Subject: Welding robot arm for our rental cells

We rent welding cells to fabrication shops and need a floor-mounted six-axis robot arm for MIG/MAG welding, 300 a year. A unit changes customer every few months. It travels by truck, is set down by fork-lift and is run by people new to it. They drive axes into their ends and catch cables on fixtures. An overrun should cost us one cheap part, and nothing may hang loose round the forearm and torch. Stray welding current has also ruined bearings for us, so it must be kept out of the arm.

We need 1,499 mm of reach to the wrist centre and 6 kg at the tool, torch and mount included. The arm should swing at least 120 degrees to each side, turn its three main axes at 150 degrees/s or more, and return to a taught point within 0.1 mm. Wire feeder and reel ride on the arm. All that may weigh 220 kg. The arm must meet IP63; IP21 will do for the feeder.

It has to fit what we own:
- floor plates with four M16 on a 300 mm square and two 10 mm dowels, 472 mm apart on a diagonal
- a cabinet on three-phase 380 V, 2.3 kVA, with six 220 V servo drives and 24 V brake outputs
- 350 A air-cooled torches with a 36 mm body, a 4 mm keyway along it and a 24 mm cable on a swivel
- S 300 wire reels, up to 103 mm wide
- welding leads with EN 60974-12 plugs for 50 to 70 mm2

We can pay about 9,000 dollars for each arm, without cabinet and welder. The maker is a machine shop. It can't grind gear teeth, and it has no furnace for heat treating castings.

**Design reasoning**

**What the joints must carry**

1. The worst case for the shoulder (J2) is everything stretched out level. With estimated masses the weight asks for (18 kg x 0.3 m + 26 x 0.63 + 9 x 1.1 + 4 x 1.4 + 6 x 1.64) x 9.81 = 460 N m. The elbow (J3) holds about 130 N m. J5 holds 20 N m when the 6 kg lie 200 mm beyond the tool flange.

2. The reach is split into 160 mm from J1 to J2, 630 mm to J3, and 676 mm along by 215 mm up to the wrist centre: 160 + 630 + √(676² + 215²) = 1,499 mm.

**Lifting the arm without a balancer**

3. J2 gets a 1.5 kW motor in line with a 161:1 cycloidal reducer: 4.8 N m x 161 x 0.8 = 618 N m, rated at 615. That holds 460 N m, so a spring balancer would only add cost and a wearing part. At 185 degrees/s the motor runs at 4,960 of its 5,000 rpm.

| Axis | Drive | Rated / peak, N m | Speed, degrees/s |
|---|---|---|---|
| J1 | 750 W, 125:1 | 239 / 717 | 185 |
| J2 | 1.5 kW, 161:1 | 615 / 1,230 | 185 |
| J3 | 750 W, 105:1 | 200 / 600 | 280 |
| J4 | 200 W, 136:1 | 35 / 90 | 240 |
| J5 | 150 W, 96:1 | 24 / 50 | 250 |
| J6 | 150 W, 17.6:1 | 7 / 20 | 750 |

From J1 to J4 the reducers' own main bearings carry the links. The wrist has a second bearing opposite its reducer, and the tool flange a crossed roller bearing.

**Where reel and feeder ride**

4. The reel sits on the turntable. Full, it weighs about 16 kg, and on the elbow it would add 16 x 9.81 x 0.63 = 99 N m to J2. The feeder stands behind the elbow, which keeps the torch cable short and straight. The price is a free bow of wire liner, 1.5 m long, beside and behind the arm.

**A torch cable that can't catch**

5. A cable outside a solid forearm is cheaper, but it is what customers tear off. The 24 mm cable therefore runs through J4, between two forearm beams and out through the tool flange, in bores of 50 mm. J4 is a large-bore strain wave unit, driven by a belt from beside it.

6. Motors at the wrist would block that path. Both stand at the forearm's root, and one belt runs down each beam. J5's belt drives a strain wave unit. J6's belt turns a shaft on the J5 axis, then a mitre pair, a pinion and a ring gear round the bore.

7. The mitre gears are bought ground, from a catalogue. The shop can't grind teeth, and a ring gear ground to order would work against the price. It is hobbed last, in tempered 42CrMo4, so no quench distorts it. In that mesh only the pinion's teeth are hardened. An eccentric sleeve with 0.2 mm of throw sets the mesh, and shims set the mitre pair. About 4.4 arcmin of play remains at the flange.

**Turning the base with the cables inside**

8. J1 uses a hollow reducer with its motor beside the axis. A coaxial motor would save two gears but push the cables outside. Two trunks of loose cores, 14 and 12 mm, rise through a tube with a 44 mm bore. About 1.07 m of slack between clamps shares out the 140 degree swing: 130 degrees a metre. A conduit inside the lower arm takes the harness on to the elbow.

**Iron below the shoulder, aluminium above**

9. At 300 a year a pattern pays and a die doesn't, so the six main links are sand cast. Weldments would need far more labour for the same closed boxes. Base and turntable are grey iron, because their weight loads no lifting motor. Lower arm, elbow, forearm and wrist are A356, delivered in T6 by the foundry. They have draft, cored rooms and 3 mm of stock on the main seats. The base's deck is 30 mm thick under the J1 reducer.

**Ends of travel that customers will hit**

10. J2 and J3 stop against a screwed-in steel pin with a buffer on it. Peak torque plus weight puts (1,230 + 460) / 0.124 = 13.6 kN on J2's pin. On a lever of 41.5 mm its 20 mm neck sees 565 N m / 785 mm3 = 720 MPa, only 4% under a yield of about 750 MPa. The notch of the 2 mm fillet may yield locally, but the neck as a whole only bends at about 1,333 mm3 x 750 MPa = 1,000 N m, which leaves room for the estimated weight. A full-speed overrun bends the pin, which is then renewed. J1 has a steel dog and two polyurethane buffers.

**Keeping welding current and dust out**

11. A metal torch mount would lead stray current into the J6 bearing. The adapter is phenolic laminate, and no screw or dowel joins the metal on its two sides. Laminate can break in a hard crash, and the torch would then hang on its cable alone. So a strap of polyamide webbing ties the torch holder to a screw in the tool flange, whose head stays 7 mm clear of the holder. Reel hub, liner and wire drive are insulated too. The weld lead has its own sockets and runs outside the harness.

12. Most covers sit on 3 mm foam, squeezed to 2 mm by spacer rings. The cycloidal drives and the wrist's gear case have lip seals, and foam wipers close the cable bore.

**Made in the shop**
- Castings: milled and bored, then painted with their seats masked.
- Covers, brackets and feeder box: laser-cut sheet, folded where needed. The elbow and forearm covers are routed from plate.
- J1 gears: hobbed and case-hardened, with ground bores; their teeth are thinned by 0.09 mm each.
- Shafts, trunnion, flange and stop pins: turned.
- Cable clamps and wire guide: milled acetal.
- Fork tubes: sawn from aluminium tube and drilled.

**Bought**
- Motors with brakes and absolute encoders, reducers, belts, bearings, seals, mitre gears, plugs, torch strap, reel hub and wire drive. The customer has the torches and reels.

**Assembly**
1. Fit stop block and battery board to the base. Fit the J1 reducer into the turntable and lower it on to the base.
2. Fit the cable tube, draw up the trunks, clamp their loop and close the floor.
3. Fit the J1 motor, the J2 drive and the lower arm.
4. Build the elbow aside with the J3 and J4 drives, and screw it to the arm. Add the forearm.
5. Build pinion and ring gear into the wrist aside, and set their play. Hang the wrist between the beams with the J5 reducer, the cross shaft and the trunnion, then fit the wrist motors and belts.
6. Plug in the harness and close the covers. Add feeder, reel holder, torch with its strap, and fork tubes, and set the axis zeros with a pin, J6's with a two-pin gauge.

For service, each motor has a plug at or near it. The three cycloidal reducers have grease inlets and outlets. Wrist motors slide to release their belts.

**Check against the brief**
- Reach 1,499 mm: met.
- Payload 6 kg: met at the tool flange by calculation, with its centre up to 200 mm beyond the flange and 100 mm off the J6 axis. With the wrist's own weight J5 then carries (6 x 0.318 + 4 x 0.06) x 9.81 = 21 of its 24 N m, and J6 6 x 9.81 x 0.1 = 5.9 of 7. The laminate mount is made for the torch, which weighs about 1 kg; a much heavier tool needs its own mount.
- Swing: met, 140 degrees each way.
- Speed: met for single moves, at 185, 185 and 280 degrees/s. Lifting a stretched arm at full speed takes 460 x 3.23 / 0.8 = 1,860 W, so J2's 1.5 kW motor can do it only for a short time.
- Return within 0.1 mm: to be tested. From opposite sides, J1's gear play alone gives 0.18 / 75 / 32.5 x 1,499 = 0.11 mm, so points must be approached from one side.
- Mass: to be weighed. The pieces add up to about 203 kg with a part-used reel and 210 kg with a full one, before cables and the end stops of J4 and J5 are added.
- IP63 for the arm and IP21 for the louvred feeder: to be tested.
- Cheap overrun: to be tested at J1 to J3. At J2 and J3 the pin is the part to renew, but the skin of the arm's lug may yield a little. Missed at J4 to J6, which have no end stops: only the controller's limits guard their cables. Before release, J4 and J5 must get end stops with a cheap part that gives way before reducer and cables suffer; its size has to be worked out, so that it stands the drives' peaks of 90 and 50 N m and yields below what the reducers bear, and J4 loses some of its full turn. J6 can do without if the torch's swivel turns endlessly, which has to be tested.
- Nothing loose round forearm and torch: to be tested. The torch cable's slack for J5 lies between the beams, which are open above and below, and it must stay there at both ends of J5's travel. Liner, weld lead and the short leads to feeder and motors still bow free at turntable and elbow.
- Stray current: met by layout. The laminate limits screw torque, so a hard crash can open the torch mount. The mount is rigid, and collisions are sensed only from motor current. If the mount opens, the strap has to hold the torch, which is to be tested in a crash.
- Floor plate, torch, reel and welding plug: met, with four M16 holes on a 300 mm square and two 10 mm dowel holes on a diagonal, a 36 mm collar with a 4 mm key, a hub for reels 103 mm wide, and EN 60974-12 sockets for 50 to 70 mm2.
- Fork-lift: to be tested with 220 kg and the arm folded. Bare lugs would give the forks no hold, so each pair on the base carries an aluminium tube for one fork, 160 x 80 x 6 mm and 260 mm long. In steel the two would weigh 11 kg instead of 4, too much for an arm so near its limit. Half of 220 kg, 86 mm out from the lugs, bends the tube's wall with 1,079 N x 0.086 = 93 N m. Over the lugs' 118 mm, less two 13.5 mm holes, that makes 93 N m / 546 mm3 = 170 MPa, against a yield of about 240 MPa. Even with the forearm level, the centre of gravity lies only about (18 x 0.16 + 26 x 0.16 + 9 x 0.63 + 5 x 0.84) / 203 = 0.08 m in front of J1, as the rest nearly balances, and the tubes reach 0.13 m.
- Cabinet: voltages met; 2.3 kVA to be tested, since the motors' ratings add up to 3.5 kW and must not all be drawn together. The controller has to cap their joint power, and that cap, with the drives' losses, is still to be worked out.
- 9,000 dollars: not costed; quotes for castings, bought parts and labour must first be added up. Sand castings, catalogue drives, hobbed teeth and the missing balancer serve it.

design.py (build123d, millimetres) builds the pieces and their assembly, and ends with product, the parts list, where each made piece names the folder of its shop programs. Its other words: bodies: what moves as one, the first standing still; joins: how the copies of a body hold; joints: a tree, each at 0 in the pose drawn; stops: copies that meet at the end of a range; couples: gears, screws, belts and cables; cables: drawn only; order: each copy with the way it comes from, and how far; show: about six seconds of the product at work; stands: false if it is held, hung or bolted down; mounted: what a wall, door or bench holds; yearly: how many are made in a year; spec: the ratings, loads, sizes and flows of such a product; drives: what moves each axis; tools: tool points with their payload. Part 1 of 6:

FILE: design.py
"""Six-axis hollow-wrist arc welding robot: 6 kg payload, 1,499 mm reach."""

import math
from bisect import bisect
from collections import namedtuple
from functools import cache
from itertools import accumulate

from build123d import *


# ---------------------------------------------------------------- ways of placing and of calling out holes
X, Y, Z = Vector(1, 0, 0), Vector(0, 1, 0), Vector(0, 0, 1)
UP = (Align.CENTER, Align.CENTER, Align.MIN)
COARSE = {3: 0.5, 4: 0.7, 5: 0.8, 6: 1, 8: 1.25, 10: 1.5, 12: 1.75, 20: 2.5}  # metric thread pitches
CLEARANCE = {3: 3.4, 4: 4.5, 5: 5.5, 6: 6.6, 8: 9, 10: 11, 12: 13.5, 16: 18}
# Screw heads: diameter, height, key
HEADS = {"ISO4762": {3: (5.5, 3, 2.5), 4: (7, 4, 3), 5: (8.5, 5, 4), 6: (10, 6, 5), 8: (13, 8, 6), 10: (16, 10, 8), 12: (18, 12, 10)},
         "ISO7380": {3: (5.7, 1.65, 2), 4: (7.6, 2.2, 2.5), 5: (9.5, 2.75, 3)}, "ISO10642": {4: (8.96, 2.48, 2.5)}, "ISO4026": {4: (4, 0, 2), 5: (5, 0, 2.5), 6: (6, 0, 3)}}
STAY_NUT, CLAMP_NUT = (8, 13, 6.8, 9.2), (5, 8, 4.7, 6.2)  # ISO 7040: thread, across flats, height of the hexagon and over all
CLINCH = {4: (5.4, 7.9, 2), 6: (8.7, 11, 4)}  # self-clinching nuts: shank, body, height
POINT = 0.3  # height of a drill's point, in diameters
LEAD = 0.5  # lead-in chamfer of seats and spigots
RAMP_L, RAMP_ANGLE = 2.5, 20  # lead-in of the bores that an O-ring enters
STOCK = 3  # machining stock on castings
DRAFT = 1
BACKLASH = 0.09  # what the teeth of J1's two gears are cut thin
SPUR_PLAY, MITRE_PLAY = 0.04, 0.02  # left in J6's meshes once eccentric and shims are set: 4.4 arcmin at the flange
FLANK_POINTS = 7
SLIP = 0.03  # what a spigot is smaller than its seat
PRESS = 0.012  # what the seat of a ball bearing is smaller than it; shoulders hold the rings in place
FLOAT = 0.02  # what the seat of a floating bearing is larger than it
CENTRE_DEPTH = 1.8  # 60 degree centre holes in the shafts
GASKET_T, GASKET_GAP = 3, 2  # closed-cell foam under the covers, and the spacer rings that limit its squeeze to a third
EYE_GRIP = 0.6  # what the eyes of the gaskets are smaller than their spacer rings
PLUG_D = 6  # the holes that hold a casting on its fixture are tapped, and closed afterwards by set screws

Holes = namedtuple("Holes", "spots way d depth pitch counterbore countersink reamed pilot", defaults=(0, None, 0, False, 0))  # pitch: tapped; pilot: drilled on to this depth
Seat = namedtuple("Seat", "at way steps")  # a stepped bore
Step = namedtuple("Step", "d depth fit cored ramp", defaults=(False, 0, False))  # cored: its diameter as cast; ramp: an O-ring enters it
Pin = namedtuple("Pin", "d length out")  # a hardened dowel, ISO 8734, and how far it stands out of the piece that it is pressed into
PIN_3, PIN_4, PIN_6, PIN_10, TORCH_KEY = Pin(3, 12, 5), Pin(4, 10, 4), Pin(6, 16, 7), Pin(10, 30, 17), Pin(4, 20, 5.5)
PIN_LEAD = {3: 0.5, 4: 0.63, 6: 1.2, 10: 2}  # length of their 15 degree lead
PIN_GRIP, PIN_PLAY = 0.015, 0.02  # what a dowel's hole is reamed under size to hold it, and over size to slip on it
DIAMOND_LAND, DIAMOND_ANGLE, DIAMOND_UNDER = 1, 60, 0.03  # the head of a diamond pin: width of its two lands, angle between its flanks, and what it is smaller than the shank
ZERO_D = 4  # reamed holes in the two links of each axis line up at its zero, for the mastering pin
Buffer = namedtuple("Buffer", "d length stud reach")  # polyurethane on a steel core
J1_BUFFER = Buffer(20, 30, 8, 12)
# J2 and J3 stop against a pin with a buffer on its end. It stays elastic under the drive's peak torque; an overrun at full speed bends its neck at 1,000 N m, by 18 degrees at most, and it is then renewed
BUFFER_D, BUFFER_BORE, BUFFER_L = 28, 18, 16
STOP_STUD, STOP_RELIEF, STOP_COLLAR, STOP_NECK = (20, 24), (16.4, 5), (34, 5), (20, 31)  # diameter and length
STOP_ROOT_R, STOP_KEY, STOP_SEAT_D = 2, (10, 10), 36  # fillet of the neck, size and depth of the hexagon socket, spot face


def frame(at, z, x=None):
    return Location(Plane(Vector(at), x_dir=x or (Y if abs(Vector(z).X) > 0.9 else X), z_dir=z))


def near(y):
    """The upright plane at y, seen from the right side: sketches in it are drawn in x and z."""
    return Plane.XZ.offset(-y)


def polar(radius, angle):
    return radius * math.cos(math.radians(angle)), radius * math.sin(math.radians(angle))


def ring(place, d, count, z=0, start=0):
    return [(place * Pos(*polar(d / 2, start + 360 * k / count), z)).position for k in range(count)]


def grid(xs, ys, zs):
    return [Vector(x, y, z) for x in xs for y in ys for z in zs]


def both(size):
    return -size, size


def tapped(spots, way, d, depth, pitch=None, pilot=0):
    pitch = pitch or COARSE[d]
    return Holes(spots, way, d, depth, pitch, pilot=pilot or depth + 2 * pitch)


def clear(spots, way, screw, depth, **head):
    return Holes(spots, way, CLEARANCE[screw], depth, **head)


def plugged(spots, way, wall):
    return tapped(spots, way, PLUG_D, wall + 4)


def pinned(spots, way, pin):
    return Holes(spots, way, pin.d - PIN_GRIP, pin.length - pin.out + 1, reamed=True)


def slipped(spots, way, pin):
    return Holes(spots, way, pin.d + PIN_PLAY, pin.out + 1, reamed=True)


def zero_hole(at, way, depth):
    return Holes([Vector(at)], way, ZERO_D, depth, reamed=True)


def on_side(radius, angle, y, x=0, z=0):
    """A point on a circle about an axis along y."""
    u, v = polar(radius, angle)
    return Vector(x + u, y, z + v)


def clinched(table):
    """The holes in a sheet for the clinch nuts that carry a table of threads."""
    return Holes(table.spots, table.way, CLINCH[table.d][0], table.depth + 1)


def belt_span(pitch, length, small, large):
    """Centre distance of two toothed pulleys under an endless belt."""
    r1, r2, span = small * pitch / math.tau, large * pitch / math.tau, length / 2
    for _ in range(20):
        a = math.asin((r2 - r1) / span)
        span = (length - r1 * (math.pi - 2 * a) - r2 * (math.pi + 2 * a)) / (2 * math.cos(a))
    return span


# ---------------------------------------------------------------- axes
J2_X, J2_Z = 160, 460
ARM_LENGTH = 630  # J2 to J3
RISE = 215  # J3 to the J4 line
FORE = 676  # J3 to the wrist centre, along the J4 line
PITCH = 3  # the forearm points this much upward
ROOT_X = 283  # J3 to the forearm's root
BEAM = FORE - ROOT_X
HOME = Location()
ARM = Pos(J2_X, 0, J2_Z)
ELBOW = ARM * Pos(0, 0, ARM_LENGTH) * Rot(0, -PITCH, 0)
FOREARM = ELBOW * Pos(ROOT_X, 0, RISE)
WRIST = ELBOW * Pos(FORE, 0, RISE)

# ---------------------------------------------------------------- bought drives
# Servo motors, from the flange face: frame, spigot and its height, shaft and its length, key, bolt circle, screw and their number, then where flange, stator, brake and encoder end, and the encoder cap's size
Servo = namedtuple("Servo", "size spigot pilot shaft reach key bolts screw screws flange stator brake encoder cap")
SERVO_130 = Servo(130, 110, 6, 22, 57, 6, 145, 8, 4, 13, 112, 190, 238, 88)
SERVO_80 = Servo(80, 70, 3, 19, 35, 6, 90, 6, 4, 10, 105, 140, 168, 60)
SERVO_60 = Servo(60, 50, 3, 11, 30, 4, 70, 4, 4, 6.5, 52, 80, 96, 50)
SERVO_40 = Servo(40, 30, 2.5, 8, 25, 3, 46, 4, 2, 5, 52, 76, 96, 36)
KEY_OUT, KEYWAY = {3: 1.2, 4: 1.5, 6: 2.5}, {3: 1.4, 4: 1.8, 6: 2.8}  # DIN 6885 keys by their width: how far they stand out, and the depth of their way in the hub
SOCKET_H, POWER_PLUG, SIGNAL_PLUG, PLUG_L = 12, 16, 12, 34  # motor sockets, and the threads and length of their plugs
OUTLET_H, OUTLET_L, OUTLET_Y, OUTLET_Z = 8, 10, 6, {SERVO_60: -52, SERVO_40: -66}  # where the flying leads leave the small motors

# Cycloidal reducers, from the seat of the case flange toward the output: flange and its thickness, bolt circle, screw, number, case and its two ends, carrier and its two ends, bore
Cycloid = namedtuple("Cycloid", "flange thick bolts screw screws case front rear carrier output back bore ratio")
J1_GEAR = Cycloid(222, 22, 204, 8, 12, 182, 39, -24, 150, 44, -14, 64, 32.5)
J2_GEAR = Cycloid(190, 20, 174, 8, 12, 160, 32, -26, 140, 42, -32, 36, 161)
J3_GEAR = Cycloid(159, 18, 146, 6, 12, 133, 28, -24, 118, 36, -29, 31, 105)
# Output screws stand in three groups: circle and size of the four small ones, circle and size of the large one
Cluster = namedtuple("Cluster", "circle screw inner large start")
J2_CLUSTER, J3_CLUSTER = Cluster(124, 8, 87, 12, 30), Cluster(100, 6, 73, 10, 90)
CLUSTER_STEP = 15
ORING_CORD, ORING_Z, ORING_GROOVE, ORING_STRETCH = 2, -8, (1.5, 2.8), 0.02  # in the case's spigot
FACE_GROOVE, J1_FACE_RING, FACE_RING = (1.5, 3), 80, 50  # depth and width of the grooves under the carriers, and the bores of their O-rings

# Strain wave units, likewise
Wave = namedtuple("Wave", "flange thick bolts screw screws case front rear disc output circle out_screw out_screws ratio")
J4_GEAR = Wave(140, 8, 128, 4, 12, 116, 20, -24, 100, 25, 80, 5, 8, 50)
J5_GEAR = Wave(90, 5, 81, 4, 8, 70, 27, -4, 56, 32, 44, 5, 4, 80)
OUTPUT_ANGLES = {J4_GEAR: [22.5 + 45 * k for k in range(J4_GEAR.out_screws)], J5_GEAR: [side + a for side in (0, 180) for a in both(22.5)]}
BEARING_688, BEARING_698, BEARING_608, BEARING_6810, CROSS_ROLLER = (8, 16, 5), (8, 19, 6), (8, 22, 7), (50, 65, 7), (55, 120, 15)  # bore, outside, width
SUPPORT_BALL = 4  # in the 6810
Belt = namedtuple("Belt", "pitch length small large")
J4_BELT, J5_BELT, J6_BELT = Belt(5, 430, 22, 60), Belt(3, 753, 20, 24), Belt(3, 699, 20, 72)  # HTD
BELT_W, PULLEY_FACE, PULLEY_FLANGE, PULLEY_HUB = 9, 11, 1, 7
PULLEY_L = PULLEY_FACE + 2 * PULLEY_FLANGE + PULLEY_HUB
Gland = namedtuple("Gland", "d thread across hexagon height cable")
GLAND_12, GLAND_16, GLAND_20, GLAND_PITCH = Gland(12, 7, 15, 5, 21, 7), Gland(16, 7, 19, 5.5, 23, 10), Gland(20, 8, 25, 6.5, 27, 13), 1.5
GLAND_32 = Gland(32, 7, 36, 6, 26, 24)  # locks in the conduit's corrugations
GLAND_NUTS, GLAND_STEP = {GLAND_16: (22, 5), GLAND_20: (26, 6)}, 30  # across flats and height of the locknuts; room for a spanner between glands
Plug = namedtuple("Plug", "columns rows pitch length")  # a keyed, latching housing for crimp contacts
Terminal = namedtuple("Terminal", "d at way plug", defaults=(None,))  # where a lead meets a junction; without a plug it is potted in
SMALL_POWER, SMALL_SIGNAL = Plug(2, 3, 3, 8), Plug(2, 4, 2.5, 8)  # on the flying leads of the J4, J5 and J6 motors
PLUG_WALL, BOOT_L, BOOT_WALL = 2, 3, 1  # round a plug's contacts, and the boot of a potted lead
TRUNKS = (14, 6), (12, -11)  # the power and the encoder trunk: diameter, and place in their clamps
TRUNK_CLAMP_L, TRUNK_CLAMP_H, TRUNK_PITCH, TRUNK_GRIP = 60, 11, 46, 0.8  # one half of such a clamp, its screws, and what its bores are smaller than the trunks
CLAMP_PITCH, CLAMP_W, CLAMP_EAR, CLAMP_T = 20, 36, 27, 16  # the conduit's clamps
GROMMET_RIM, GROMMET_WALL = 3, 7.5  # rubber between a lead and its hole, and the cast wall that it grips
EARTH_D, EARTH_TAG_T, EARTH_WASHER = 5, 0.8, (5.1, 9.2, 1.2)  # earth studs, their ring terminals and DIN 127 washers
HTD = {3: (0.38, 1.28, 1, 0.8), 5: (0.57, 2.2, 1.7, 1.1)}  # pitch line over the tips, groove depth and radius, belt's back


def cluster(place, c, z):
    groups = [c.start + 120 * k for k in range(3)]
    small = [(place * Pos(*polar(c.circle / 2, g + CLUSTER_STEP * (k - 1.5)), z)).position for g in groups for k in range(4)]
    return small, ring(place, c.inner, 3, z, c.start)


def servo_spots(place, s):
    return ring(place, s.bolts, s.screws, start=45)


def output_spots(place, g, z):
    return [(place * Pos(*polar(g.circle / 2, a), z)).position for a in OUTPUT_ANGLES[g]]


def case_pin(place, g, z=0):
    """Where a dowel clocks a reducer's case."""
    return ring(place, g.bolts, 1, z)


def output_pin(place, g, z):
    """Where a dowel clocks its output, between two groups of screws."""
    d, angle = {J1_GEAR: (J1_OUT_BOLTS, 20), J2_GEAR: (J2_CLUSTER.circle, J2_CLUSTER.start + 60), J3_GEAR: (J3_CLUSTER.circle, J3_CLUSTER.start + 180), J4_GEAR: (J4_GEAR.circle, 0), J5_GEAR: (J5_GEAR.circle, 90)}[g]
    return ring(place, d, 1, z, angle)


# ---------------------------------------------------------------- base
BASE_D, BASE_TOP_D, BASE_H, BASE_WALL = 342, 336, 135, 9
BOSS_D, BOSS_Z = 202, 140
DECK_Z, DECK_D, DECK_T = 106, 150, 18  # the deck is thickest under the reducer, and tapers to DECK_T at the wall
TAIL_X, TAIL_W, TAIL_H, TAIL_FRAME, TAIL_PAD_Z, TAIL_PAD_W = -297, 204, 120, 72, 131, 110
TAIL_WINDOW = (152, 22, 108)  # width, bottom, top
SOLE_RIM, SOLE_LEDGE, SOLE_Z, SOLE_R = 8, 16, (7, 18), 12  # the floor cover lies in a recess: the rim that stands on the floor, width, bottom and top of the ledge, corners
FOOT_R, FOOT_W, FOOT_H, FOOT_CORNER, FOOT_RIB, RIB_H, RIB_R = 253, 80, 17, 15, 10, 43, 236
ANCHOR_PITCH = 300  # four M16
LUG_X, LUG_Y, LUG_W, LUG_Z = 43, 212, 32, (56, 118)
TUBE_D, TUBE_BORE, TUBE_FLANGE, TUBE_FLANGE_T, TUBE_BOLTS, TUBE_TOP = 50, 44, 78, 5, 66, 260
PLATE_T, PLATE_W, PLATE_Z = 4, 196, (4, 129)
Bulkhead = namedtuple("Bulkhead", "wide high out pitch rows step")  # opening, how far it stands out, screw pitch, and its four columns of pins
BULKHEADS = Bulkhead(36, 64, 20, 76, 8, 6.5), Bulkhead(28, 54, 20, 66, 10, 4.5)  # motors and encoders: two sizes, so that they can't be swapped
BULKHEAD_T, EAR_T = 3.5, 4  # flanges of the sockets and junctions
FLANGE_GASKET = (2.5, 1.5, 1.2)  # under each bulkhead socket: width, thickness, depth of its recess
BULKHEAD_AT = grid([TAIL_X - GASKET_GAP - PLATE_T], (-8, 48), [65])
STOP_X, STOP_ANGLE, STOP_H, STOP_SCREW = (-218, -172), 12, 25, (-208, 22)  # the ends of the stop block lie on radii
BATTERY_X, BATTERY_SIZE, BATTERY_T = -261, (68, 160, 29.5), 1.5
BOARD, BOARD_HOLES, BOARD_HOLE_D, BOARD_PLUG, BOARD_LIFT, BOARD_T = (56, 76), (48, 68), 3.2, (13, -30), 5, 1.6
CELL_X, CELL_Y, CELL_PEGS, CELL_PEG_D = 9.5, -19.5, ((-6, 2.75), (6, 49.23)), 2.64  # the plus ends of two Keystone 2460 AA holders, and their pegs
J1_SEAT_Z = 180
J1 = frame((0, 0, J1_SEAT_Z), -Z)
CARRIER_Z = J1_SEAT_Z - J1_GEAR.output
J1_OUT_BOLTS = 122
J1_OUT = tapped(ring(HOME, J1_OUT_BOLTS, 9, CARRIER_Z), Z, 10, 20)
SUMP_D, SUMP_H, SUMP_HOLE_R = 74, 2, 33  # J1's old grease gathers under the carrier, inside its O-ring
DRAIN_D, DRAIN_PITCH, DRAIN_L, DRAIN_ANGLE, DRAIN_Z, DRAIN_BOSS_D = 14, 1.5, 10, 60, 120, 26  # and leaves by a DIN 906 plug in the far side
DRAIN_WAY = Vector(polar(1, DRAIN_ANGLE))
BASE_SUMP = Holes([DRAIN_WAY * SUMP_HOLE_R + Z * (CARRIER_Z - SUMP_H)], -Z, 7, CARRIER_Z - SUMP_H - DRAIN_Z)
BASE_DRAIN = tapped([DRAIN_WAY * BASE_TOP_D / 2 + Z * DRAIN_Z], -DRAIN_WAY, DRAIN_D, DRAIN_L + 5, DRAIN_PITCH, BASE_TOP_D / 2 - SUMP_HOLE_R + 1)
BASE_TOP_SEAT = Seat((0, 0, BOSS_Z), -Z, [Step(J1_GEAR.carrier, BOSS_Z - CARRIER_Z, True), Step(SUMP_D, BOSS_Z - CARRIER_Z + SUMP_H), Step(TUBE_D, BOSS_Z - DECK_Z + STOCK + 1, True, TUBE_D - 2 * STOCK)])
BASE_TUBE_SEAT = Seat((0, 0, DECK_Z), Z, [Step(TUBE_D + 2 * FACE_GROOVE[1], FACE_GROOVE[0])])  # for the tube's O-ring
BASE_FIXTURE = plugged(ring(HOME, 270, 3, BASE_H), -Z, BASE_WALL)._replace(pilot=BASE_H - DECK_Z)
BASE_EARTH = tapped([Vector(-J1_OUT_BOLTS / 2, 0, DECK_Z)], Z, EARTH_D, 10)
BASE_CARRIER = clear(J1_OUT.spots, -Z, 10, CARRIER_Z - DECK_Z + 1)
BASE_TUBE = tapped(ring(HOME, TUBE_BOLTS, 4, DECK_Z, DRAIN_ANGLE - 45), Z, 5, 10)
BASE_ANCHORS = clear(grid(both(ANCHOR_PITCH / 2), both(ANCHOR_PITCH / 2), [FOOT_H]), -Z, 16, FOOT_H + 1)
BASE_LUGS = [tapped(grid(both(LUG_X), [side * LUG_Y], [sum(LUG_Z) / 2]), -side * Y, 12, 22) for side in (-1, 1)]
FORK_TUBE, FORK_TUBE_T, FORK_TUBE_L, FORK_TUBE_R = (160, 80), 6, 260, 3  # a tube on each side takes a fork; its screws are tightened to 40 N m
FORK_HOLES = clear([p + Y * FORK_TUBE_T for p in BASE_LUGS[1].spots], -Y, 12, FORK_TUBE_T + 1)
FORK_ACCESS = Holes([p + Y * FORK_TUBE[0] for p in BASE_LUGS[1].spots], -Y, 22, FORK_TUBE_T + 1)  # lets screw and key through the outer wall
BASE_PLATE = tapped(grid([TAIL_X], both(88), (12, 66, 120)), X, 5, 9)
BASE_STOP = tapped(grid([STOP_SCREW[0]], both(STOP_SCREW[1]), [TAIL_PAD_Z]), -Z, 10, 24)
BASE_STOP_PINS = pinned(grid([-186], both(12), [TAIL_PAD_Z]), -Z, PIN_10)
STOP_BUFFERS = [tapped([Vector(*polar(184, 180 + side * STOP_ANGLE), TAIL_PAD_Z + 15)], Vector(polar(1, 180 + side * (STOP_ANGLE - 90))), J1_BUFFER.stud, J1_BUFFER.reach + 2) for side in (-1, 1)]
BASE_BOARD = tapped(grid([BATTERY_X + x for x in both(BOARD_HOLES[0] / 2)], both(BOARD_HOLES[1] / 2), [TAIL_PAD_Z]), -Z, 3, 7)
BASE_COVER = tapped(grid([BATTERY_X], both(62), [TAIL_PAD_Z]), -Z, 4, 9)
TAIL_ROOF_Z = TAIL_H - 8
BASE_LEAD = tapped([Vector(BATTERY_X + BOARD_PLUG[0], -53, TAIL_PAD_Z)], -Z, GLAND_12.d, TAIL_PAD_Z - TAIL_ROOF_Z + 4, GLAND_PITCH)
BASE_PIN = pinned(output_pin(J1, J1_GEAR, J1_GEAR.output), -Z, PIN_6)
BASE_DOWELS = Holes(ring(HOME, 2 * RIB_R, 2, FOOT_H, 45), -Z, PIN_10.d, FOOT_H + 1, reamed=True)  # locate the robot on its floor plate
BASE_ZERO = zero_hole((-165, 80, TAIL_H), -Z, 10)
BASE_CLAMP_AT = Vector(-172, 22, TAIL_ROOF_Z)  # holds the two trunks ahead of their loop
BASE_CLAMP = tapped([BASE_CLAMP_AT + Y * y for y in both(TRUNK_PITCH / 2)], Z, 5, 10)
BASE_FLOOR = tapped([Vector(*polar(154, 40 * k), SOLE_Z[0]) for k in range(-3, 4)] + grid((-164, -270), both(85), SOLE_Z[:1]) + [Vector(-280, 0, SOLE_Z[0])], Z, 4, SOLE_Z[1] - SOLE_Z[0] + 2)
TUBE_BUSH = (38, 52, 4, 10)  # bore, rim, height of the rim and length in the cable tube

# ---------------------------------------------------------------- turntable
TABLE_D, TABLE_Z, SKIRT_D, SKIRT_Z = 394, (159, 189), 328, 143
DOME_D, DOME_Z, DOME_EDGE, FLOOR_Z, TABLE_WALL = 306, 260, 14, 258, 7
GATE_CUT = 0.4  # the gate is milled off the trough's end
TROUGH_X, TROUGH_Y, TROUGH_Z, LID_END, LID_T, LID_LIP = (-256, 38), (-45, 36), (180, 325), 6, 2, 12
SIDE_Y, SIDE_ROOT = -198, -30
SIDE_BOX = [(-118, 184), (60, 184), (127, 238), (127, 305), (72, 322), (-118, 322)]
SIDE_SCREWS = [(-110, 314), (54, 314), (119, 266), (54, 192), (-110, 192)]
PILLAR = [(36, 185), (155, 185), (224, 400), (44, 400), (12, 324), (12, 300), (36, 300)]
PILLAR_BLEND = 4  # where side box and dome run into the pillar
GUSSET, GUSSET_TOE, GUSSET_Y = [(112, 185), (155, 185), (211, 360), (172, 360)], [(116, 185), (148, 185), (150, 192), (119, 192)], 100
PILLAR_ROOM = [(28, 268), (138, 268), (122, 310), (122, 344), (28, 344)]
PILLAR_PANEL, PILLAR_PANEL_Y = [(161, 236), (186, 236), (222, 347), (197, 347)], (-36, -8)  # sunk field in the front
J2_DRUM_D, DRUM_Y = 210, -97
J2_SEAT_Y, J2_MOTOR_Y = -66, -10
J2 = frame((J2_X, J2_SEAT_Y, J2_Z), -Y)
J2_MOTOR = frame((J2_X, J2_MOTOR_Y, J2_Z), -Y, -X)
J1_MODULE, J1_PINION, J1_WHEEL, J1_ANGLE, J1_MOTOR_Z = 1.5, 26, 100, 65, 256
J1_MOTOR = frame((*polar(J1_MODULE * (J1_PINION + J1_WHEEL) / 2, J1_ANGLE), J1_MOTOR_Z), -Z, Y)
WHEEL_Z, WHEEL_W, WHEEL_BORE, WHEEL_BOLTS, GEAR_ROOM_Z = 216, 14, 62, 74, 238
PINION_Z, PINION_W, PINION_L, PINION_HUB = 215, 16, 34, 33
J1_INPUT_SCREWS = tapped(ring(HOME, WHEEL_BOLTS, 6, J1_SEAT_Z - WHEEL_Z), Z, 5, 10)
INPUT_END = {J2_GEAR: 28, J3_GEAR: 22}  # where the input gears end
J1_SEAL, J2_SEAL, J3_SEAL = (TUBE_D, 72, 8), (35, 52, 7), (30, 47, 7)  # shaft, seat, width
MOTOR_POCKET, MOTOR_POCKET_R = SERVO_80.size + 4, 10
DOG_X, DOG_W, DOG_H, DOG_SUNK, DOG_R = (168, 190), 30, 15, 12, 6  # the dog stands in a pocket, which takes the blow
CONDUIT_D, CONDUIT_Y, CONDUIT_SLANT = 24, -160, 32
SIDE_SLOPE = [Vector(x, -168, z) for x, z in SIDE_BOX[3:5]]
CONDUIT_WAY = Y.cross(SIDE_SLOPE[1] - SIDE_SLOPE[0]).normalized()
CONDUIT_IN = (SIDE_SLOPE[0] + SIDE_SLOPE[1]) / 2 + CONDUIT_WAY * (GROMMET_WALL - TABLE_WALL)
SOCKET_PLATE, SOCKET_AT, SOCKET_WINDOW, SOCKET_PITCH = (78, 93), (-212, 238), (34, 26), 48
CURRENT_SOCKET, CURRENT_PIN, CURRENT_GRIP = (32, 48, 20), (13, 28), (27, 56)  # EN 60974-12 panel socket for 50 to 70 mm2: body, screw pitch, how far it stands out; pin and grip of its plug
CURRENT_INLET = Seat(Vector(-190, TROUGH_Y[1], 284), -Y, [Step(CURRENT_SOCKET[0] + 0.5, TABLE_WALL + 3)])
TABLE_CURRENT = tapped([CURRENT_INLET.at + X * x for x in both(CURRENT_SOCKET[1] / 2)], -Y, 4, TABLE_WALL + 3)
BUFFER_R, J2_STOPS, DRUM_BLEND = 124, (-63, 93), 8
BUFFER_AT = Vector(J2_X, TROUGH_Y[0] + 2, J2_Z - BUFFER_R)
TABLE_STOP_SEAT = Seat(BUFFER_AT - Y * DRUM_BLEND, Y, [Step(STOP_SEAT_D, DRUM_BLEND)])
CLIP_PAD = (J2_X - 12, J2_X + 24, J2_Z + 92, J2_Z + 110), -30  # on top of the J2 drum, for the weld lead's clip
DRUM_CLIP = Pos(J2_X, 0, CLIP_PAD[0][3]) * Rot(DRAFT, 0, 0) * Pos(0, CLIP_PAD[1] / 2, 0)
TABLE_BOX, SIGNAL_BOX = ((39, 108), (-71, TROUGH_Y[0]), (260, 302)), ((-98, -42), (-71, TROUGH_Y[0]), (281, SIDE_BOX[-1][1] - TABLE_WALL))  # the power and the signal junction
JUNCTION_FACE, JUNCTION_BACK = TABLE_BOX[1]
# Their plugs face the side cover, with a finger's room between them
POWER_TERMINALS = {"power trunk": Terminal(TRUNKS[0][0], Vector(92, JUNCTION_FACE, 281), -Y, Plug(5, 7, 5, 22)), "arm power": Terminal(10, Vector(52, JUNCTION_FACE, 279), -Y, Plug(4, 6, 5, 22)),
                   **{name: Terminal(d, Vector(TABLE_BOX[0][0], y, z), -X) for name, d, y, z in (("J1 power", 8, -58, 267), ("J2 power", 8, -65, 277), ("earth", 3, -49, 270))}}
SIGNAL_TERMINALS = {"encoder trunk": Terminal(TRUNKS[1][0], Vector(-88, JUNCTION_FACE, 298), -Y, Plug(4, 10, 2.5, 16)), "arm signal": Terminal(9, Vector(-54, JUNCTION_FACE, 296), -Y, Plug(4, 9, 2.5, 16)),
                    **{name: Terminal(d, Vector(x, JUNCTION_BACK, z), Y) for name, d, x, z in (("J1 encoder", 6, -49, 288), ("J2 encoder", 6, -88, 286), ("feeder", 12, -76, 302))}}
TABLE_TERMINALS = POWER_TERMINALS | SIGNAL_TERMINALS
J1_RING_D, J1_ROOM_D, PINION_ROOM_D, GROOVE_D = 228, 172, 52, 290
J1_SEAT = Seat((0, 0, J1_SEAT_Z - STOCK), Z, [Step(J1_RING_D + 2, STOCK, False, J1_RING_D + 2), Step(J1_GEAR.case, STOCK + 2 - J1_GEAR.rear, True, J1_GEAR.case - 2 * STOCK, ramp=True)])
J1_SEAL_SEAT = Seat((0, 0, GEAR_ROOM_Z), Z, [Step(J1_SEAL[1], J1_SEAL[2], True, TUBE_D + 6)])
J1_MOTOR_SEAT = Seat(J1_MOTOR.position, -Z, [Step(SERVO_80.spigot, J1_MOTOR_Z - GEAR_ROOM_Z + 1, True, SERVO_80.spigot - 2 * STOCK)])


def cycloid_seats(place, gear, motor, servo, seal, recess):
    """The bore that takes a cycloidal reducer, and the one opposite for its motor and lip seal."""
    at, flange, sunk = place.position, place.position.Y - DRUM_Y, -motor.position.Y
    front = Seat((at.X, DRUM_Y, at.Z), Y, [Step(gear.flange + 2, flange, False, gear.flange + 2 - 2 * STOCK), Step(gear.case, flange + 2 - gear.rear, True, gear.case - 2 * STOCK, ramp=True)])
    back = Seat((at.X, 0, at.Z), -Y, [Step(recess, sunk, False, recess + 4), Step(servo.spigot, sunk + servo.pilot + 1, True), Step(seal[1], sunk + servo.pilot + 1 + seal[2], True, seal[0] + 5)])
    return front, back


J2_SEAT, J2_MOTOR_SEAT = cycloid_seats(J2, J2_GEAR, J2_MOTOR, SERVO_130, J2_SEAL, 180)
J2_ZERO, ZERO_BOSS_D = (101, 115), 14  # radius and angle
TABLE_ZEROS = [zero_hole((*tuple(BASE_ZERO.spots[0])[:2], TABLE_Z[1]), -Z, TABLE_Z[1] - TABLE_Z[0] + 1), zero_hole(on_side(*J2_ZERO, DRUM_Y, J2_X, J2_Z), Y, 10)]
TABLE_J1_PIN, TABLE_J2_PIN = pinned(case_pin(J1, J1_GEAR), Z, PIN_6), pinned(case_pin(J2, J2_GEAR), Y, PIN_6)
TABLE_J1 = tapped(ring(HOME, J1_GEAR.bolts, J1_GEAR.screws, J1_SEAT_Z, 15), Z, J1_GEAR.screw, 16)
TABLE_J2 = tapped(ring(J2, J2_GEAR.bolts, J2_GEAR.screws, start=15), Y, J2_GEAR.screw, 18)
TABLE_J1_MOTOR = tapped(servo_spots(J1_MOTOR, SERVO_80), -Z, SERVO_80.screw, 12)
TABLE_J2_MOTOR = tapped(servo_spots(J2_MOTOR, SERVO_130), -Y, SERVO_130.screw, 14)
TABLE_SIDE = tapped([Vector(x, SIDE_Y, z) for x, z in SIDE_SCREWS], Y, 5, 10)
TABLE_LID = tapped(grid((-190, -30), (TROUGH_Y[0] + LID_LIP / 2, TROUGH_Y[1] - LID_LIP / 2), [TROUGH_Z[1]]), -Z, 4, 8)
TABLE_SOCKET = tapped(grid([SOCKET_AT[0] + x for x in both(31)], [TROUGH_Y[0]], [SOCKET_AT[1] + z for z in both(39)]), Y, 4, 11)
WELD_SOCKET_SCREWS = tapped([Vector(SOCKET_AT[0], TROUGH_Y[0], SOCKET_AT[1] + z) for z in both(SOCKET_PITCH / 2)], Y, 4, 6)
TABLE_BRACKET = tapped(grid((-104, -62, -20), [TROUGH_Y[1]], [304]), -Y, 8, 15)
TABLE_GLANDS = tapped(grid([-105 + k * GLAND_STEP for k in range(4)], [TROUGH_Y[1]], [272]), -Y, GLAND_16.d, 15, GLAND_PITCH)
WELD_GLAND_AT = Vector(-50, 4, TROUGH_Z[1] + GASKET_GAP + LID_T)
ROOF_Y, ROOF_Z = -60, SIDE_BOX[-1][1] + 2.5  # the trunks' upper clamp and the signal junction hang from the side box's drafted roof
TABLE_CLAMP = clear(grid(both(TRUNK_PITCH / 2), [ROOF_Y], [ROOF_Z]), -Z, 5, TABLE_WALL + 4)
SIGNAL_BOX_SCREWS = tapped(grid((-88, -52), [ROOF_Y], SIGNAL_BOX[2][1:]), -Z, 4, 9)
TABLE_SIGNAL = clear([Vector(p.X, p.Y, ROOF_Z) for p in SIGNAL_BOX_SCREWS.spots], -Z, SIGNAL_BOX_SCREWS.d, TABLE_WALL + 4)
TABLE_BLANK = tapped([Vector(SIDE_BOX[2][0] + 0.3, -186, 290)], -X, 5, TABLE_WALL + 3)  # screws blank off a spare thread in the side box's front and one in its cover
SIDE_BLANK = tapped([Vector(-53, SIDE_Y - LID_T, 279)], Y, 4, LID_T)
TABLE_EARTH = tapped([Vector(28, TROUGH_Y[0], 300)], Y, EARTH_D, 11)
TABLE_DOG = tapped([Vector(sum(DOG_X) / 2, 0, TABLE_Z[0] + DOG_SUNK)], Z, 10, TABLE_Z[1] - TABLE_Z[0] - DOG_SUNK + 4)
TABLE_BUFFER = tapped([BUFFER_AT], Y, STOP_STUD[0], STOP_STUD[1] + 4, pilot=STOP_STUD[1] + 6.5)
TABLE_JUNCTION = tapped(grid([71], [JUNCTION_BACK], (274, 292)), Y, 4, 11)
TABLE_CONDUIT = tapped([CONDUIT_IN], -CONDUIT_WAY, GLAND_32.d, GROMMET_WALL + 3.5, GLAND_PITCH, GROMMET_WALL + 4)
TABLE_FIXTURE = Holes([Vector(*polar(181, a), TABLE_Z[1]) for a in (-40, 60, 150)], -Z, 9, 32)
TABLE_PLUGS = plugged(grid([SOCKET_AT[0] + x for x in both(14)], [TROUGH_Y[1]], [SOCKET_AT[1] - 24]) + [BUFFER_AT - Y * BUFFER_AT.Y], -Y, TABLE_WALL + 1)._replace(pilot=42)
GREASE_D, GREASE_PITCH, GREASE_L = 10, 1, 8  # DIN 906 plugs
NIPPLE_THREAD, NIPPLE_HEX, NIPPLE_HEAD = 7, (11, 4), (6.5, 12)  # DIN 71412 A nipples: length of the thread, then size and top of hexagon and head
J2_ROOM, J3_ROOM = (148, -32), (124, -39)  # grease room behind each reducer: diameter, end


def grease_way(at, angle, radius, depth):
    way = Vector(polar(1, angle)[0], 0, polar(1, angle)[1])
    return tapped([Vector(at) + way * radius], -way, GREASE_D, 12, GREASE_PITCH, depth)


# Grease enters each cycloidal reducer by a nipple on its motor side, and leaves by a plug on its output side
TABLE_GREASE = [grease_way((J2_X, J2_ROOM[1] - 6, J2_Z), 52, J2_DRUM_D / 2 + 1, 38), grease_way((-30, 68, 0), 90, DOME_Z, 24)]

# ---------------------------------------------------------------- spool holder
SPOOL_X, SPOOL_Z = -248, 475
BRACKET_T, BRACKET_R, BRACKET_SLANT, BRACKET_FOOT = 6, 60, 45, (-124, 12, 291, 351)  # foot: from x, to x, bottom, top
BRACKET_SLOTS, BRACKET_SLOT_ARC = 84, 58
SPOOL = frame((SPOOL_X, TROUGH_Y[1] + BRACKET_T, SPOOL_Z), Y)
SHELL_D, SHELL_H, SHELL_T, SHELL_DRAFT, SHELL_EDGE, SHELL_Z = 346, 63, 2, 3, 8, 26
SHELL_FLOOR = 2.2  # forming thins the floor less than the wall
SPINDLE_D, SPINDLE_FLANGE, SPINDLE_FLANGE_T = 20, 100, 6
REEL_D, REEL_W, REEL_BORE, REEL_BARREL, WIRE_D = 300, 103, 50.5, 200, 240  # EN ISO 544 S 300 spool at its greatest width and least bore, partly used
REEL_Z, SHELL_END = SHELL_Z + 12, SHELL_Z + 2 * SHELL_H + 1
HUB_D, HUB_THREAD, HUB_THREAD_L, HUB_NUT_T, REEL_PIN = 50, 48, 11, 6, (44.5, 10)  # the nut also reaches a reel 100 wide
LINER_D, LINER_Z, WIRE_WINDOW = 8, 44, 22  # where the wire leaves the housing
GUIDE_ANGLE, GUIDE_L, GUIDE_W, GUIDE_TAIL, GUIDE_SCREW_ANGLES = -45, 34, 26, 26, (7, -9)  # a block aims the liner along the coil's tangent
SPACER_HOLES = clear(ring(HOME, BRACKET_SLOTS, 3, 0, 60 + BRACKET_SLOT_ARC / 2), Z, 6, SHELL_Z + 1)
SPINDLE_SCREWS = tapped([p + Z * (SHELL_Z + SHELL_FLOOR) for p in SPACER_HOLES.spots], Z, 6, SPINDLE_FLANGE_T)
SPINDLE_END = tapped([Vector(0, 0, SHELL_END - 0.5)], -Z, 8, 18)
LINER_WAY = Vector(polar(1, SHELL_DRAFT)[0], 0, -polar(1, SHELL_DRAFT)[1])
LINER_AT = Vector(SHELL_D / 2 - (SHELL_H - LINER_Z) * math.tan(math.radians(SHELL_DRAFT)), 0, LINER_Z)
GUIDE = frame(LINER_AT, LINER_WAY.cross(Y), LINER_WAY)
GUIDE_WAY = Vector(polar(1, GUIDE_ANGLE))
GUIDE_GLAND = tapped([GUIDE_WAY * GUIDE_L], -GUIDE_WAY, GLAND_16.d, GLAND_16.thread + 3, GLAND_PITCH, GUIDE_L + 10)
GUIDE_FIXINGS = [Rot(0, 0, a) * GUIDE for a in GUIDE_SCREW_ANGLES]
GUIDE_SCREWS = [tapped([(GUIDE.inverse() * p).position], Plane(GUIDE.inverse() * p).x_dir, 4, 8) for p in GUIDE_FIXINGS]
SHELL_HOLES = [Holes([Vector()], Z, SPINDLE_D + 0.5, SHELL_T + 1), SPACER_HOLES._replace(depth=SHELL_T + 1), Holes([LINER_AT], -LINER_WAY, WIRE_WINDOW, 6),
               *[clear([p.position], -Plane(p).x_dir, 4, 6) for p in GUIDE_FIXINGS]]

# ---------------------------------------------------------------- lower arm, about J2
ARM_J2_R, ARM_J3_R, ARM_FLANK_R, ARM_WALL = 110, 87, 1700, 8
ARM_BACK_Y, ARM_CREASE_Y, ARM_FRONT_Y, ARM_BEVEL = -100, -141, -192, 28
ARM_FRONT_R, ARM_CREASE_R = 22, 14
ARM_RAMPS = [(-150, 5), (ARM_FRONT_Y, 122), (ARM_FRONT_Y, 511), (-135, 575)]  # y and z where the front face falls to the two rims
ARM_MOUTHS = [[(80, 30), (80, 60), (55, 112, 18)], [(54, 575), (54, 546), (40, 516, 8)]]  # halves of the two openings for the conduit
ARM_J2_FLOOR, ARM_J3_FLOOR, ARM_J2_RECESS, ARM_J3_RECESS = -132, -124, 142, 117
PRESSURE_T = 3  # steel plates are the floors of the two recesses, and keep the screw heads from sinking into the casting
PRESSURE_NOTCH = (18, 22, 9)  # J2's is cut away between its groups of screws: radius of the notch's apex, half its arc at the rim, and its corner
J3_SEAT_Y, J3_MOTOR_Y = -70, -20
CLAMP_Z = (142, 489)
ARM_HUBS = [frame((0, 0, 0), -Y), frame((0, 0, ARM_LENGTH), -Y)]
ARM_SEATS = [Seat((0, ARM_BACK_Y, z), -Y, [Step(gear.carrier, ARM_BACK_Y - seat + gear.output, True)]) for z, gear, seat in ((0, J2_GEAR, J2_SEAT_Y), (ARM_LENGTH, J3_GEAR, J3_SEAT_Y))]
ARM_FACES = [Vector(seat.at) + seat.way * seat.steps[0].depth for seat in ARM_SEATS]
ARM_RECESSES = [Seat((0, floor - STOCK, z), Y, [Step(d, STOCK + PRESSURE_T)]) for z, floor, d in ((0, ARM_J2_FLOOR, ARM_J2_RECESS), (ARM_LENGTH, ARM_J3_FLOOR, ARM_J3_RECESS))]
ARM_J2_SMALL, ARM_J2_LARGE = [clear(spots, Y, d, 26) for spots, d in zip(cluster(ARM_HUBS[0], J2_CLUSTER, -ARM_J2_FLOOR), (J2_CLUSTER.screw, J2_CLUSTER.large))]
ARM_J3_SMALL, ARM_J3_LARGE = [clear(spots, Y, d, 20) for spots, d in zip(cluster(ARM_HUBS[1], J3_CLUSTER, -ARM_J3_FLOOR), (J3_CLUSTER.screw, J3_CLUSTER.large))]
ARM_PINS = [pinned(output_pin(hub, gear, -face.Y), -Y, PIN_6) for hub, gear, face in zip(ARM_HUBS, (J2_GEAR, J3_GEAR), ARM_FACES)]
J3_ZERO = (85, -82)  # radius and angle
ARM_ZEROS = [zero_hole(on_side(*zero, ARM_BACK_Y, 0, z), -Y, depth) for zero, z, depth in ((J2_ZERO, 0, 12), (J3_ZERO, ARM_LENGTH, 28))]
ARM_CLAMPS = clear(grid(both(CLAMP_PITCH / 2), [ARM_FRONT_Y], CLAMP_Z), Y, 4, ARM_WALL + 1)
ARM_DRAINS = clear(grid(both(CLAMP_PITCH / 2), [ARM_BACK_Y], CLAMP_Z), -Y, 4, ARM_WALL + 1)
# Two lugs on the lower hub meet J2's buffer. Each is a ramp on the rim, with a web to the hub and a tooth behind it: corners as radius and angle from the striking face
ARM_LUG_H, ARM_TOOTH_H, ARM_WEB_H, ARM_LUG_BLEND, ARM_TOOTH_BLEND = 26, 16, 30, 4, 5
ARM_LUG, ARM_TOOTH = [(86, -18), (106, -18), (132, -2), (132, 8), (122, 24), (106, 42), (86, 42)], [(109, 0), (146, 0), (146, 20), (109, 20), (109, 10)]
ARM_WEB = [(60, -24), (160, -24), (160, 32), (60, 32)]
LUG_FACES = [(way, stop - 90 + way * math.degrees(math.asin(BUFFER_D / 2 / BUFFER_R))) for way, stop in zip((-1, 1), J2_STOPS)]
J3_BUFFER_R, ARM_BOSS_W, ARM_BOSS = 112, 60, ((-140, -84, 40), (-106, -62, 26))  # the boss of J3's stop pin and its web to the hub: bottom and top from J3, height
ARM_STOP_SEAT = Seat(Vector(0, ARM_BACK_Y, ARM_LENGTH - J3_BUFFER_R), -Y, [Step(STOP_SEAT_D, 12)])
ARM_STOP = tapped([ARM_STOP_SEAT.at - Y * ARM_STOP_SEAT.steps[0].depth], -Y, STOP_STUD[0], STOP_STUD[1] + 9)
OUTLET_X = -15  # the grease outlets of J2 and J3 open into the carriers' bores, inside their O-rings and beside the conduit
ARM_GREASE = [tapped([Vector(OUTLET_X, floor + PRESSURE_T, face.Z)], Y, GREASE_D, 12, GREASE_PITCH, face.Y - floor - PRESSURE_T + 1) for floor, face in zip((ARM_J2_FLOOR, ARM_J3_FLOOR), ARM_FACES)]
P_CLIP_Z = (300, 400)  # two P-clips hold the weld lead on the arm's back
P_CLIP_D = 13  # diameter of the lead that it holds
P_CLIP_W = 12  # width of the steel band
P_CLIP_T = 0.8  # thickness of the band
P_CLIP_LINER = 1.5  # thickness of the rubber under the band
P_CLIP_BEND = 1.5  # inner radius of the upper leg's bend
P_CLIP_HOLE = 5.3  # screw hole
P_CLIP_HX = 14.0  # from the bundle's axis to the screw
P_CLIP_END = 20.0  # from the bundle's axis to the legs' end
P_CLIP_RUN = 6.21  # straight rubber on the lower leg
P_CLIP_ARC = 290  # how far the rubber goes round the loop
P_CLIP_WIDE = 14.4  # width over the rubber
ARM_CLIPS = tapped(grid([P_CLIP_HX], [ARM_BACK_Y], P_CLIP_Z), -Y, 5, ARM_WALL + 3)
TABLE_CLIP = tapped([(DRUM_CLIP * Pos(P_CLIP_HX, 0, 0)).position], -Plane(DRUM_CLIP).z_dir, 5, 10)
CLAMP_L = CONDUIT_Y - ARM_FRONT_Y - ARM_WALL + CLAMP_W / 2
CLAMP_EYE = CLAMP_L - CLAMP_W / 2
CLAMP_BORE = Holes([Vector(0, CLAMP_EYE, CLAMP_T)], -Z, CONDUIT_D, CLAMP_T + 1)
CLAMP_SLIT = 2
CLAMP_PINCH = clear([Vector(20, CLAMP_L, CLAMP_T / 2)], -Y, 4, CLAMP_W / 2 - CLAMP_SLIT / 2, counterbore=(7.5, 8))
CLAMP_THREAD = tapped([Vector(20, CLAMP_EYE - CLAMP_SLIT / 2, CLAMP_T / 2)], -Y, 4, 12)
CLAMP_SCREWS = tapped(grid(both(CLAMP_PITCH / 2), [0], [CLAMP_T / 2]), Y, 4, 10)

# ---------------------------------------------------------------- elbow, about J3, x along the forearm
J3 = frame((0, J3_SEAT_Y, 0), -Y)

J3_MOTOR = frame((0, J3_MOTOR_Y, 0), -Y)
J3_DRUM_D, J4_DRUM_D, J4_DRUM_X, ELBOW_WALL = 176, 160, (89, 281), 7
ELBOW_ROOM_X, J4_DRUM_EDGE = (99, 241), 12
NECK_AT, NECK_SLANT = (100, 0.5, -73), 49
NECK = Plane(NECK_AT, x_dir=(polar(1, NECK_SLANT)[0], 0, polar(1, NECK_SLANT)[1]), z_dir=-Y)
NECK_ROWS = [(-80, 72, 130, -6, 50, 3, 0), (-48, 34, 130, -10, 60, 3, 0), (-15, 11, 125, -16, 62, 3, 0), (25, 6, 100, -24, 56, 2.8, 0), (70, 6, 62, -32, 46, 2.5, 0), (110, 6, 51, -36, 42, 2.3, 0),
             (155, 6, 68, -44, 48, 2.3, 0), (205, 5, 108, -56, 58, 2.3, 0), (255, 3, 130, -64, 64, 2.3, 0), (275, 6, 130, -64, 64, 2.3, 0)]  # along, lower and upper edge, far and near side, fullness, parting
NECK_ROOM = [(60, 20, 40, -16, 28, 2.4, 0), (110, 13, 44, -29, 35, 2.3, 0), (155, 13, 60, -37, 41, 2.3, 0), (205, 13, 99, -48, 50, 2.3, 0), (232, 42, 110, -50, 50, 2.3, 0)]
WEB, WEB_Y = [(-62, 55), (-52, 91), (12, 91), (34, 82), (118, 82), (150, 140), (235, 140), (110, -10), (0, 0)], (-22, 8)
TONGUE, TONGUE_Y = [(-165, 24), (-60, 10), (-50, 66), (-165, 66)], (-40, 10)
LUG_R, LUGS = 120, ((-2, 34), (159, 20))  # middle and arc of the two lugs that meet J3's buffer
EYE_AT, EYE_D = (124, 46), 20
TOP_PAD = (102, 186, 44, 300)  # from x, to x, width, top
BOX_Y, COVER_T, COVER_EDGE = -135, 5, 3
ELBOW_BOX = [(92, 126, 10), (142, 74, 8), (178, 114, 12), (247, 128, 42), (247, 292, 42), (92, 292, 42)]  # corners and their radii
ELBOW_SCREWS = [(101, 128), (142, 88), (205, 127), (240, 205), (170, 285), (99, 232)]
LEDGE_Y, LEDGE_T = -64, 12  # two ledges carry the J4 motor and the junction box
LEDGES = [(90, 214, 196, 300), (186, 250, 100, 182)]
J4_SEAT_X = 262
J4 = frame((J4_SEAT_X, 0, RISE), X)
J4_MOTOR_X, J4_MOTOR_Z, J4_BELT_X = 207, 243, 226
J4_MOTOR_Y = -math.sqrt(belt_span(*J4_BELT) ** 2 - (J4_MOTOR_Z - RISE) ** 2)
J4_MOTOR = frame((J4_MOTOR_X, J4_MOTOR_Y, J4_MOTOR_Z), X, -Z)
J4_PULLEY_W, J4_PULLEY_BORE, J4_PULLEY_BOLTS, J4_BORE = 12, 58, 66, 55
J4_INPUT_Z = J4_BELT_X + J4_PULLEY_W / 2 - J4_SEAT_X
J4_INPUT_SCREWS = tapped(ring(HOME, J4_PULLEY_BOLTS, 6, J4_INPUT_Z), Z, 3, 5)
J4_FOOT, J4_FOOT_Y, MOTOR_PLATE_T = (162, 198, 273), LEDGE_Y + STOCK, 4  # foot of the motor bracket: from x, bottom, top
J4_POCKET, POCKET_R, J4_SLIDE = (156, 218, 192, 277), 9, 4  # the bracket slides up to tighten the belt, which goes on over the unflanged large pulley
SLEEVE_D, SLEEVE_BORE, SLEEVE_COLLAR, SLEEVE_COLLAR_T, SLEEVE_REAR = 54, 50, 64, 2, 208
BUSH_D, BUSH_FLANGE, BUSH_T, BUSH_BOLTS = 58, 84, 6, 72
WIPER_T, WIPER_GRIP = 5, 2  # foam discs that close the hollow elbow round its cables, and what they are larger than its bore
WRIST_LEADS = {"J6 power": (5, -17, 6), "J6 encoder": (4, -17, -6), "J5 power": (5, 6, -17), "J5 encoder": (4, -4, -18)}  # diameter and place in the sleeve
GLAND_PAD = (150, 215, 64, 40, 84)  # middle, size and face on the far side
ELBOW_JUNCTION = ((188, 218), (-126, LEDGE_Y), (135, 185))
# Fingers reach its four plugs from the cover; the potted leads have theirs at the far end
ELBOW_TERMINALS = {**{name: Terminal(d, Vector(ELBOW_JUNCTION[0][0], y, z), -X, *plug) for name, d, y, z, *plug in (
                       ("arm power", 10, -108, 172, Plug(6, 4, 5, 22)), ("arm signal", 9, -112, 143, Plug(9, 4, 2.5, 16)), ("feeder", 6, -93, 140), ("earth", 3, -93, 154), ("J3 power", 8, -84, 146), ("J3 encoder", 6, -72, 146),
                       ("J6 power", 5, -72, 165), ("J6 encoder", 4, -72, 178), ("J5 power", 5, -84, 165), ("J5 encoder", 4, -84, 178))},
                   **{name: Terminal(d, Vector(196, J4_MOTOR_Y + y, ELBOW_JUNCTION[2][1]), Z, plug) for name, d, y, plug in (("J4 power", 5, -13, SMALL_POWER), ("J4 encoder", 4, 13, SMALL_SIGNAL))}}
COIL_X, COIL_R, COIL_PITCH, COIL_TURNS = 126, 39, 20, 2  # the wrist's leads are coiled round the torch cable, and wind and unwind half a turn with J4
ELBOW_JUNCTION_EAR = (ELBOW_JUNCTION[0][1] - 1, 235), (150, 178)
ENTRY_X = ELBOW_ROOM_X[0] - GROMMET_WALL
CONDUIT_END, SUPPLY_END, SUPPLY_D = Vector(ENTRY_X, -108, 204), Vector(ENTRY_X, -96, 154), 14
J3_SEAT, J3_MOTOR_SEAT = cycloid_seats(J3, J3_GEAR, J3_MOTOR, SERVO_80, J3_SEAL, 112)
J4_SEAT = Seat((J4_DRUM_X[1], 0, RISE), -X, [Step(J4_GEAR.flange + 2, J4_DRUM_X[1] - J4_SEAT_X, False, J4_GEAR.flange + 2 - 2 * STOCK), Step(J4_GEAR.case, J4_DRUM_X[1] - J4_SEAT_X + 21, True, J4_GEAR.case - 2 * STOCK)])
J4_ZERO_R = 75.5
ELBOW_ZEROS = [zero_hole(on_side(J3_ZERO[0], J3_ZERO[1] - PITCH, DRUM_Y), Y, 10), zero_hole((J4_DRUM_X[1], 0, RISE - J4_ZERO_R), -X, 10)]
ELBOW_J3_PIN, ELBOW_J4_PIN = pinned(case_pin(J3, J3_GEAR), Y, PIN_6), pinned(case_pin(J4, J4_GEAR), -X, PIN_4)
ELBOW_J3 = tapped(ring(J3, J3_GEAR.bolts, J3_GEAR.screws, start=15), Y, J3_GEAR.screw, 15)
ELBOW_J3_MOTOR = tapped(servo_spots(J3_MOTOR, SERVO_80), -Y, SERVO_80.screw, 12)
ELBOW_J4 = tapped(ring(J4, J4_GEAR.bolts, J4_GEAR.screws, start=15), -X, J4_GEAR.screw, 10)
ELBOW_COVER = tapped([Vector(x, BOX_Y, z) for x, z in ELBOW_SCREWS], Y, 4, 10)
ELBOW_FOOT = tapped(grid((172, 192), [J4_FOOT_Y], [208]), Y, 5, LEDGE_T)
ELBOW_BUSH = tapped(ring(frame((J4_DRUM_X[0], 0, RISE), X), BUSH_BOLTS, 3), X, 4, 12)
ELBOW_TONGUE = clear(grid((-156, -136), [TONGUE_Y[0]], [45]), Y, 8, TONGUE_Y[1] - TONGUE_Y[0] + 1)
ELBOW_EYE = Holes([Vector(EYE_AT[0], WEB_Y[0] - 8, EYE_AT[1])], Y, EYE_D, WEB_Y[1] - WEB_Y[0] + 16)
ELBOW_GLANDS = tapped(grid([GLAND_PAD[0] + x for x in both(GLAND_STEP / 2)], [GLAND_PAD[4]], [GLAND_PAD[1]]), -Y, GLAND_16.d, 16, GLAND_PITCH)
ELBOW_BOX_SCREWS = tapped(grid([228], [LEDGE_Y], (157, 171)), Y, 4, 9)
ELBOW_ENTRIES = [TABLE_CONDUIT._replace(spots=[CONDUIT_END], way=X), Holes([SUPPLY_END], X, SUPPLY_D + 2 * GROMMET_RIM, GROMMET_WALL + 1)]
ELBOW_EARTH = tapped([Vector(124, LEDGE_Y, 206)], Y, EARTH_D, LEDGE_T + 3)
ELBOW_FIXTURE = plugged([Vector(185, 72, 176)], -Y, 13)
ELBOW_GREASE = grease_way((0, J3_ROOM[1] - 6, 0), 120, J3_DRUM_D / 2 + 1, 34)

# ---------------------------------------------------------------- wire feeder, about J3
STAY_T, STAY_R, STAY_FLANGE, STAY = 4, 4, 32, [(-206, 116), (-206, 92), (-170, 22), (-126, 22), (-126, 116)]
SHELF_X, SHELF_W, SHELF_Z, SHELF_T = (-268, 6), 128, (94, 119), 3
FEEDER_X, FEEDER_W, FEEDER_Z, FEEDER_T, FEEDER_R, FEEDER_LIP = (-262, -8), 120, (139, 350), 2, 2, 16
POST_D, POST_SPOTS = 20, grid((-246, -30), both(44), [SHELF_Z[1]])
POST_H = FEEDER_Z[0] - SHELF_Z[1]
STAY_Y = (TONGUE_Y[0] - STAY_T, TONGUE_Y[1])
STAY_SPOTS = grid((-190, -142), [22], [SHELF_Z[1] - SHELF_T])
HINGE_R, HINGE_T, HINGE_L, HINGE_LEAF, HINGE_SCREW, DOOR_OPEN = 3, 1.5, 40, 34, (12, 28), 90  # the door drops open on two stop hinges
HINGE_AT = grid((-210, -120), [-FEEDER_W / 2 - HINGE_R], [FEEDER_Z[0] - HINGE_R])
PULL, PULL_AT = (40, 36), grid((-228, -72), [-FEEDER_W / 2], [298])  # flush slide latches
BOLT_STROKE, BOLT_CATCH, BOLT_W = 6, 4, 12  # their sprung bolts catch behind the case's upper lip
LOUVRE, LOUVRE_X, LOUVRE_Z = (56, 6), -68, (154, 198, 222, 250)
DRIVE_X, ROLL_D, WIRE = -120, 30, 1.2  # wire drive
INSULATOR = (14, 12, 8, 7)  # the live wire drive stands on four: diameter, length, stud and depth of its thread
DRIVE_SPOTS = grid([DRIVE_X + x for x in both(26)], [FEEDER_W / 2 - FEEDER_T], [RISE + z for z in both(26)])
VALVE_AT = Vector(-46, FEEDER_W / 2 - FEEDER_T, 290)
VALVE_SPOTS = [VALVE_AT + Z * z for z in both(10)]
DRIVE_SCREWS, VALVE_SCREWS = tapped([p - Y * INSULATOR[1] for p in DRIVE_SPOTS], -Y, 5, 10), tapped(VALVE_SPOTS, -Y, 4, 8)
ROLL = frame((DRIVE_X, 0, RISE - (ROLL_D + WIRE) / 2 - 0.1), -Y)
TORCH_CABLE_D, WELD_LEAD_D = 24, P_CLIP_D  # the weld lead has 50 mm2
TORCH_SOCKET, SUPPLY_SOCKET = (32, 48, 30), (20, 34, 14)  # body, screw pitch, how far it stands out
TORCH_SOCKET_AT, SUPPLY_SOCKET_AT = Vector(FEEDER_X[1], 0, RISE), Vector(FEEDER_X[1], -20, 160)
FEEDER_SOCKETS = tapped([at + Y * y for at, s in ((TORCH_SOCKET_AT, TORCH_SOCKET), (SUPPLY_SOCKET_AT, SUPPLY_SOCKET)) for y in both(s[1] / 2)], -X, 4, FEEDER_T)
CURRENT_SOCKET_AT = Vector(-135, FEEDER_W / 2, 318)
FEEDER_CURRENT = tapped([CURRENT_SOCKET_AT + X * x for x in both(CURRENT_SOCKET[1] / 2)], -Y, 4, FEEDER_T)
FEEDER_HINGES = tapped([p + Vector(x, HINGE_SCREW[1], HINGE_R) for p in HINGE_AT for x in both(HINGE_SCREW[0])], Z, 4, FEEDER_T)
DOOR_HINGES = tapped([p + Vector(x, HINGE_R, HINGE_SCREW[1]) for p in HINGE_AT for x in both(HINGE_SCREW[0])], Y, 4, FEEDER_T)
FEEDER_POSTS = tapped([p + Z * POST_H for p in POST_SPOTS], Z, 6, FEEDER_T)
SHELF_STAYS = tapped([p + Y * y for y in STAY_Y for p in STAY_SPOTS], Z, 6, SHELF_T)

# ---------------------------------------------------------------- forearm, about its root on J4
BEAM_OUTLINE = [(2, -22, 3), (57, -22, 5), (108, 16, 70), (375, -47, 0), (375, 57, 0), (178, 102, 200), (2, 102, 30)]
BEAM_END_R, BEAM_IN, BEAM_WEB, BEAM_OUT, BEAM_WALL = 61, 72, 78, 105, 6
BEAM_SCREWS = [(9, -15), (9, 62), (130, 18), (190, 92), (250, -10), (320, 62)] + [(BEAM + polar(54, a)[0], polar(54, a)[1]) for a in (50, -30, -110)]
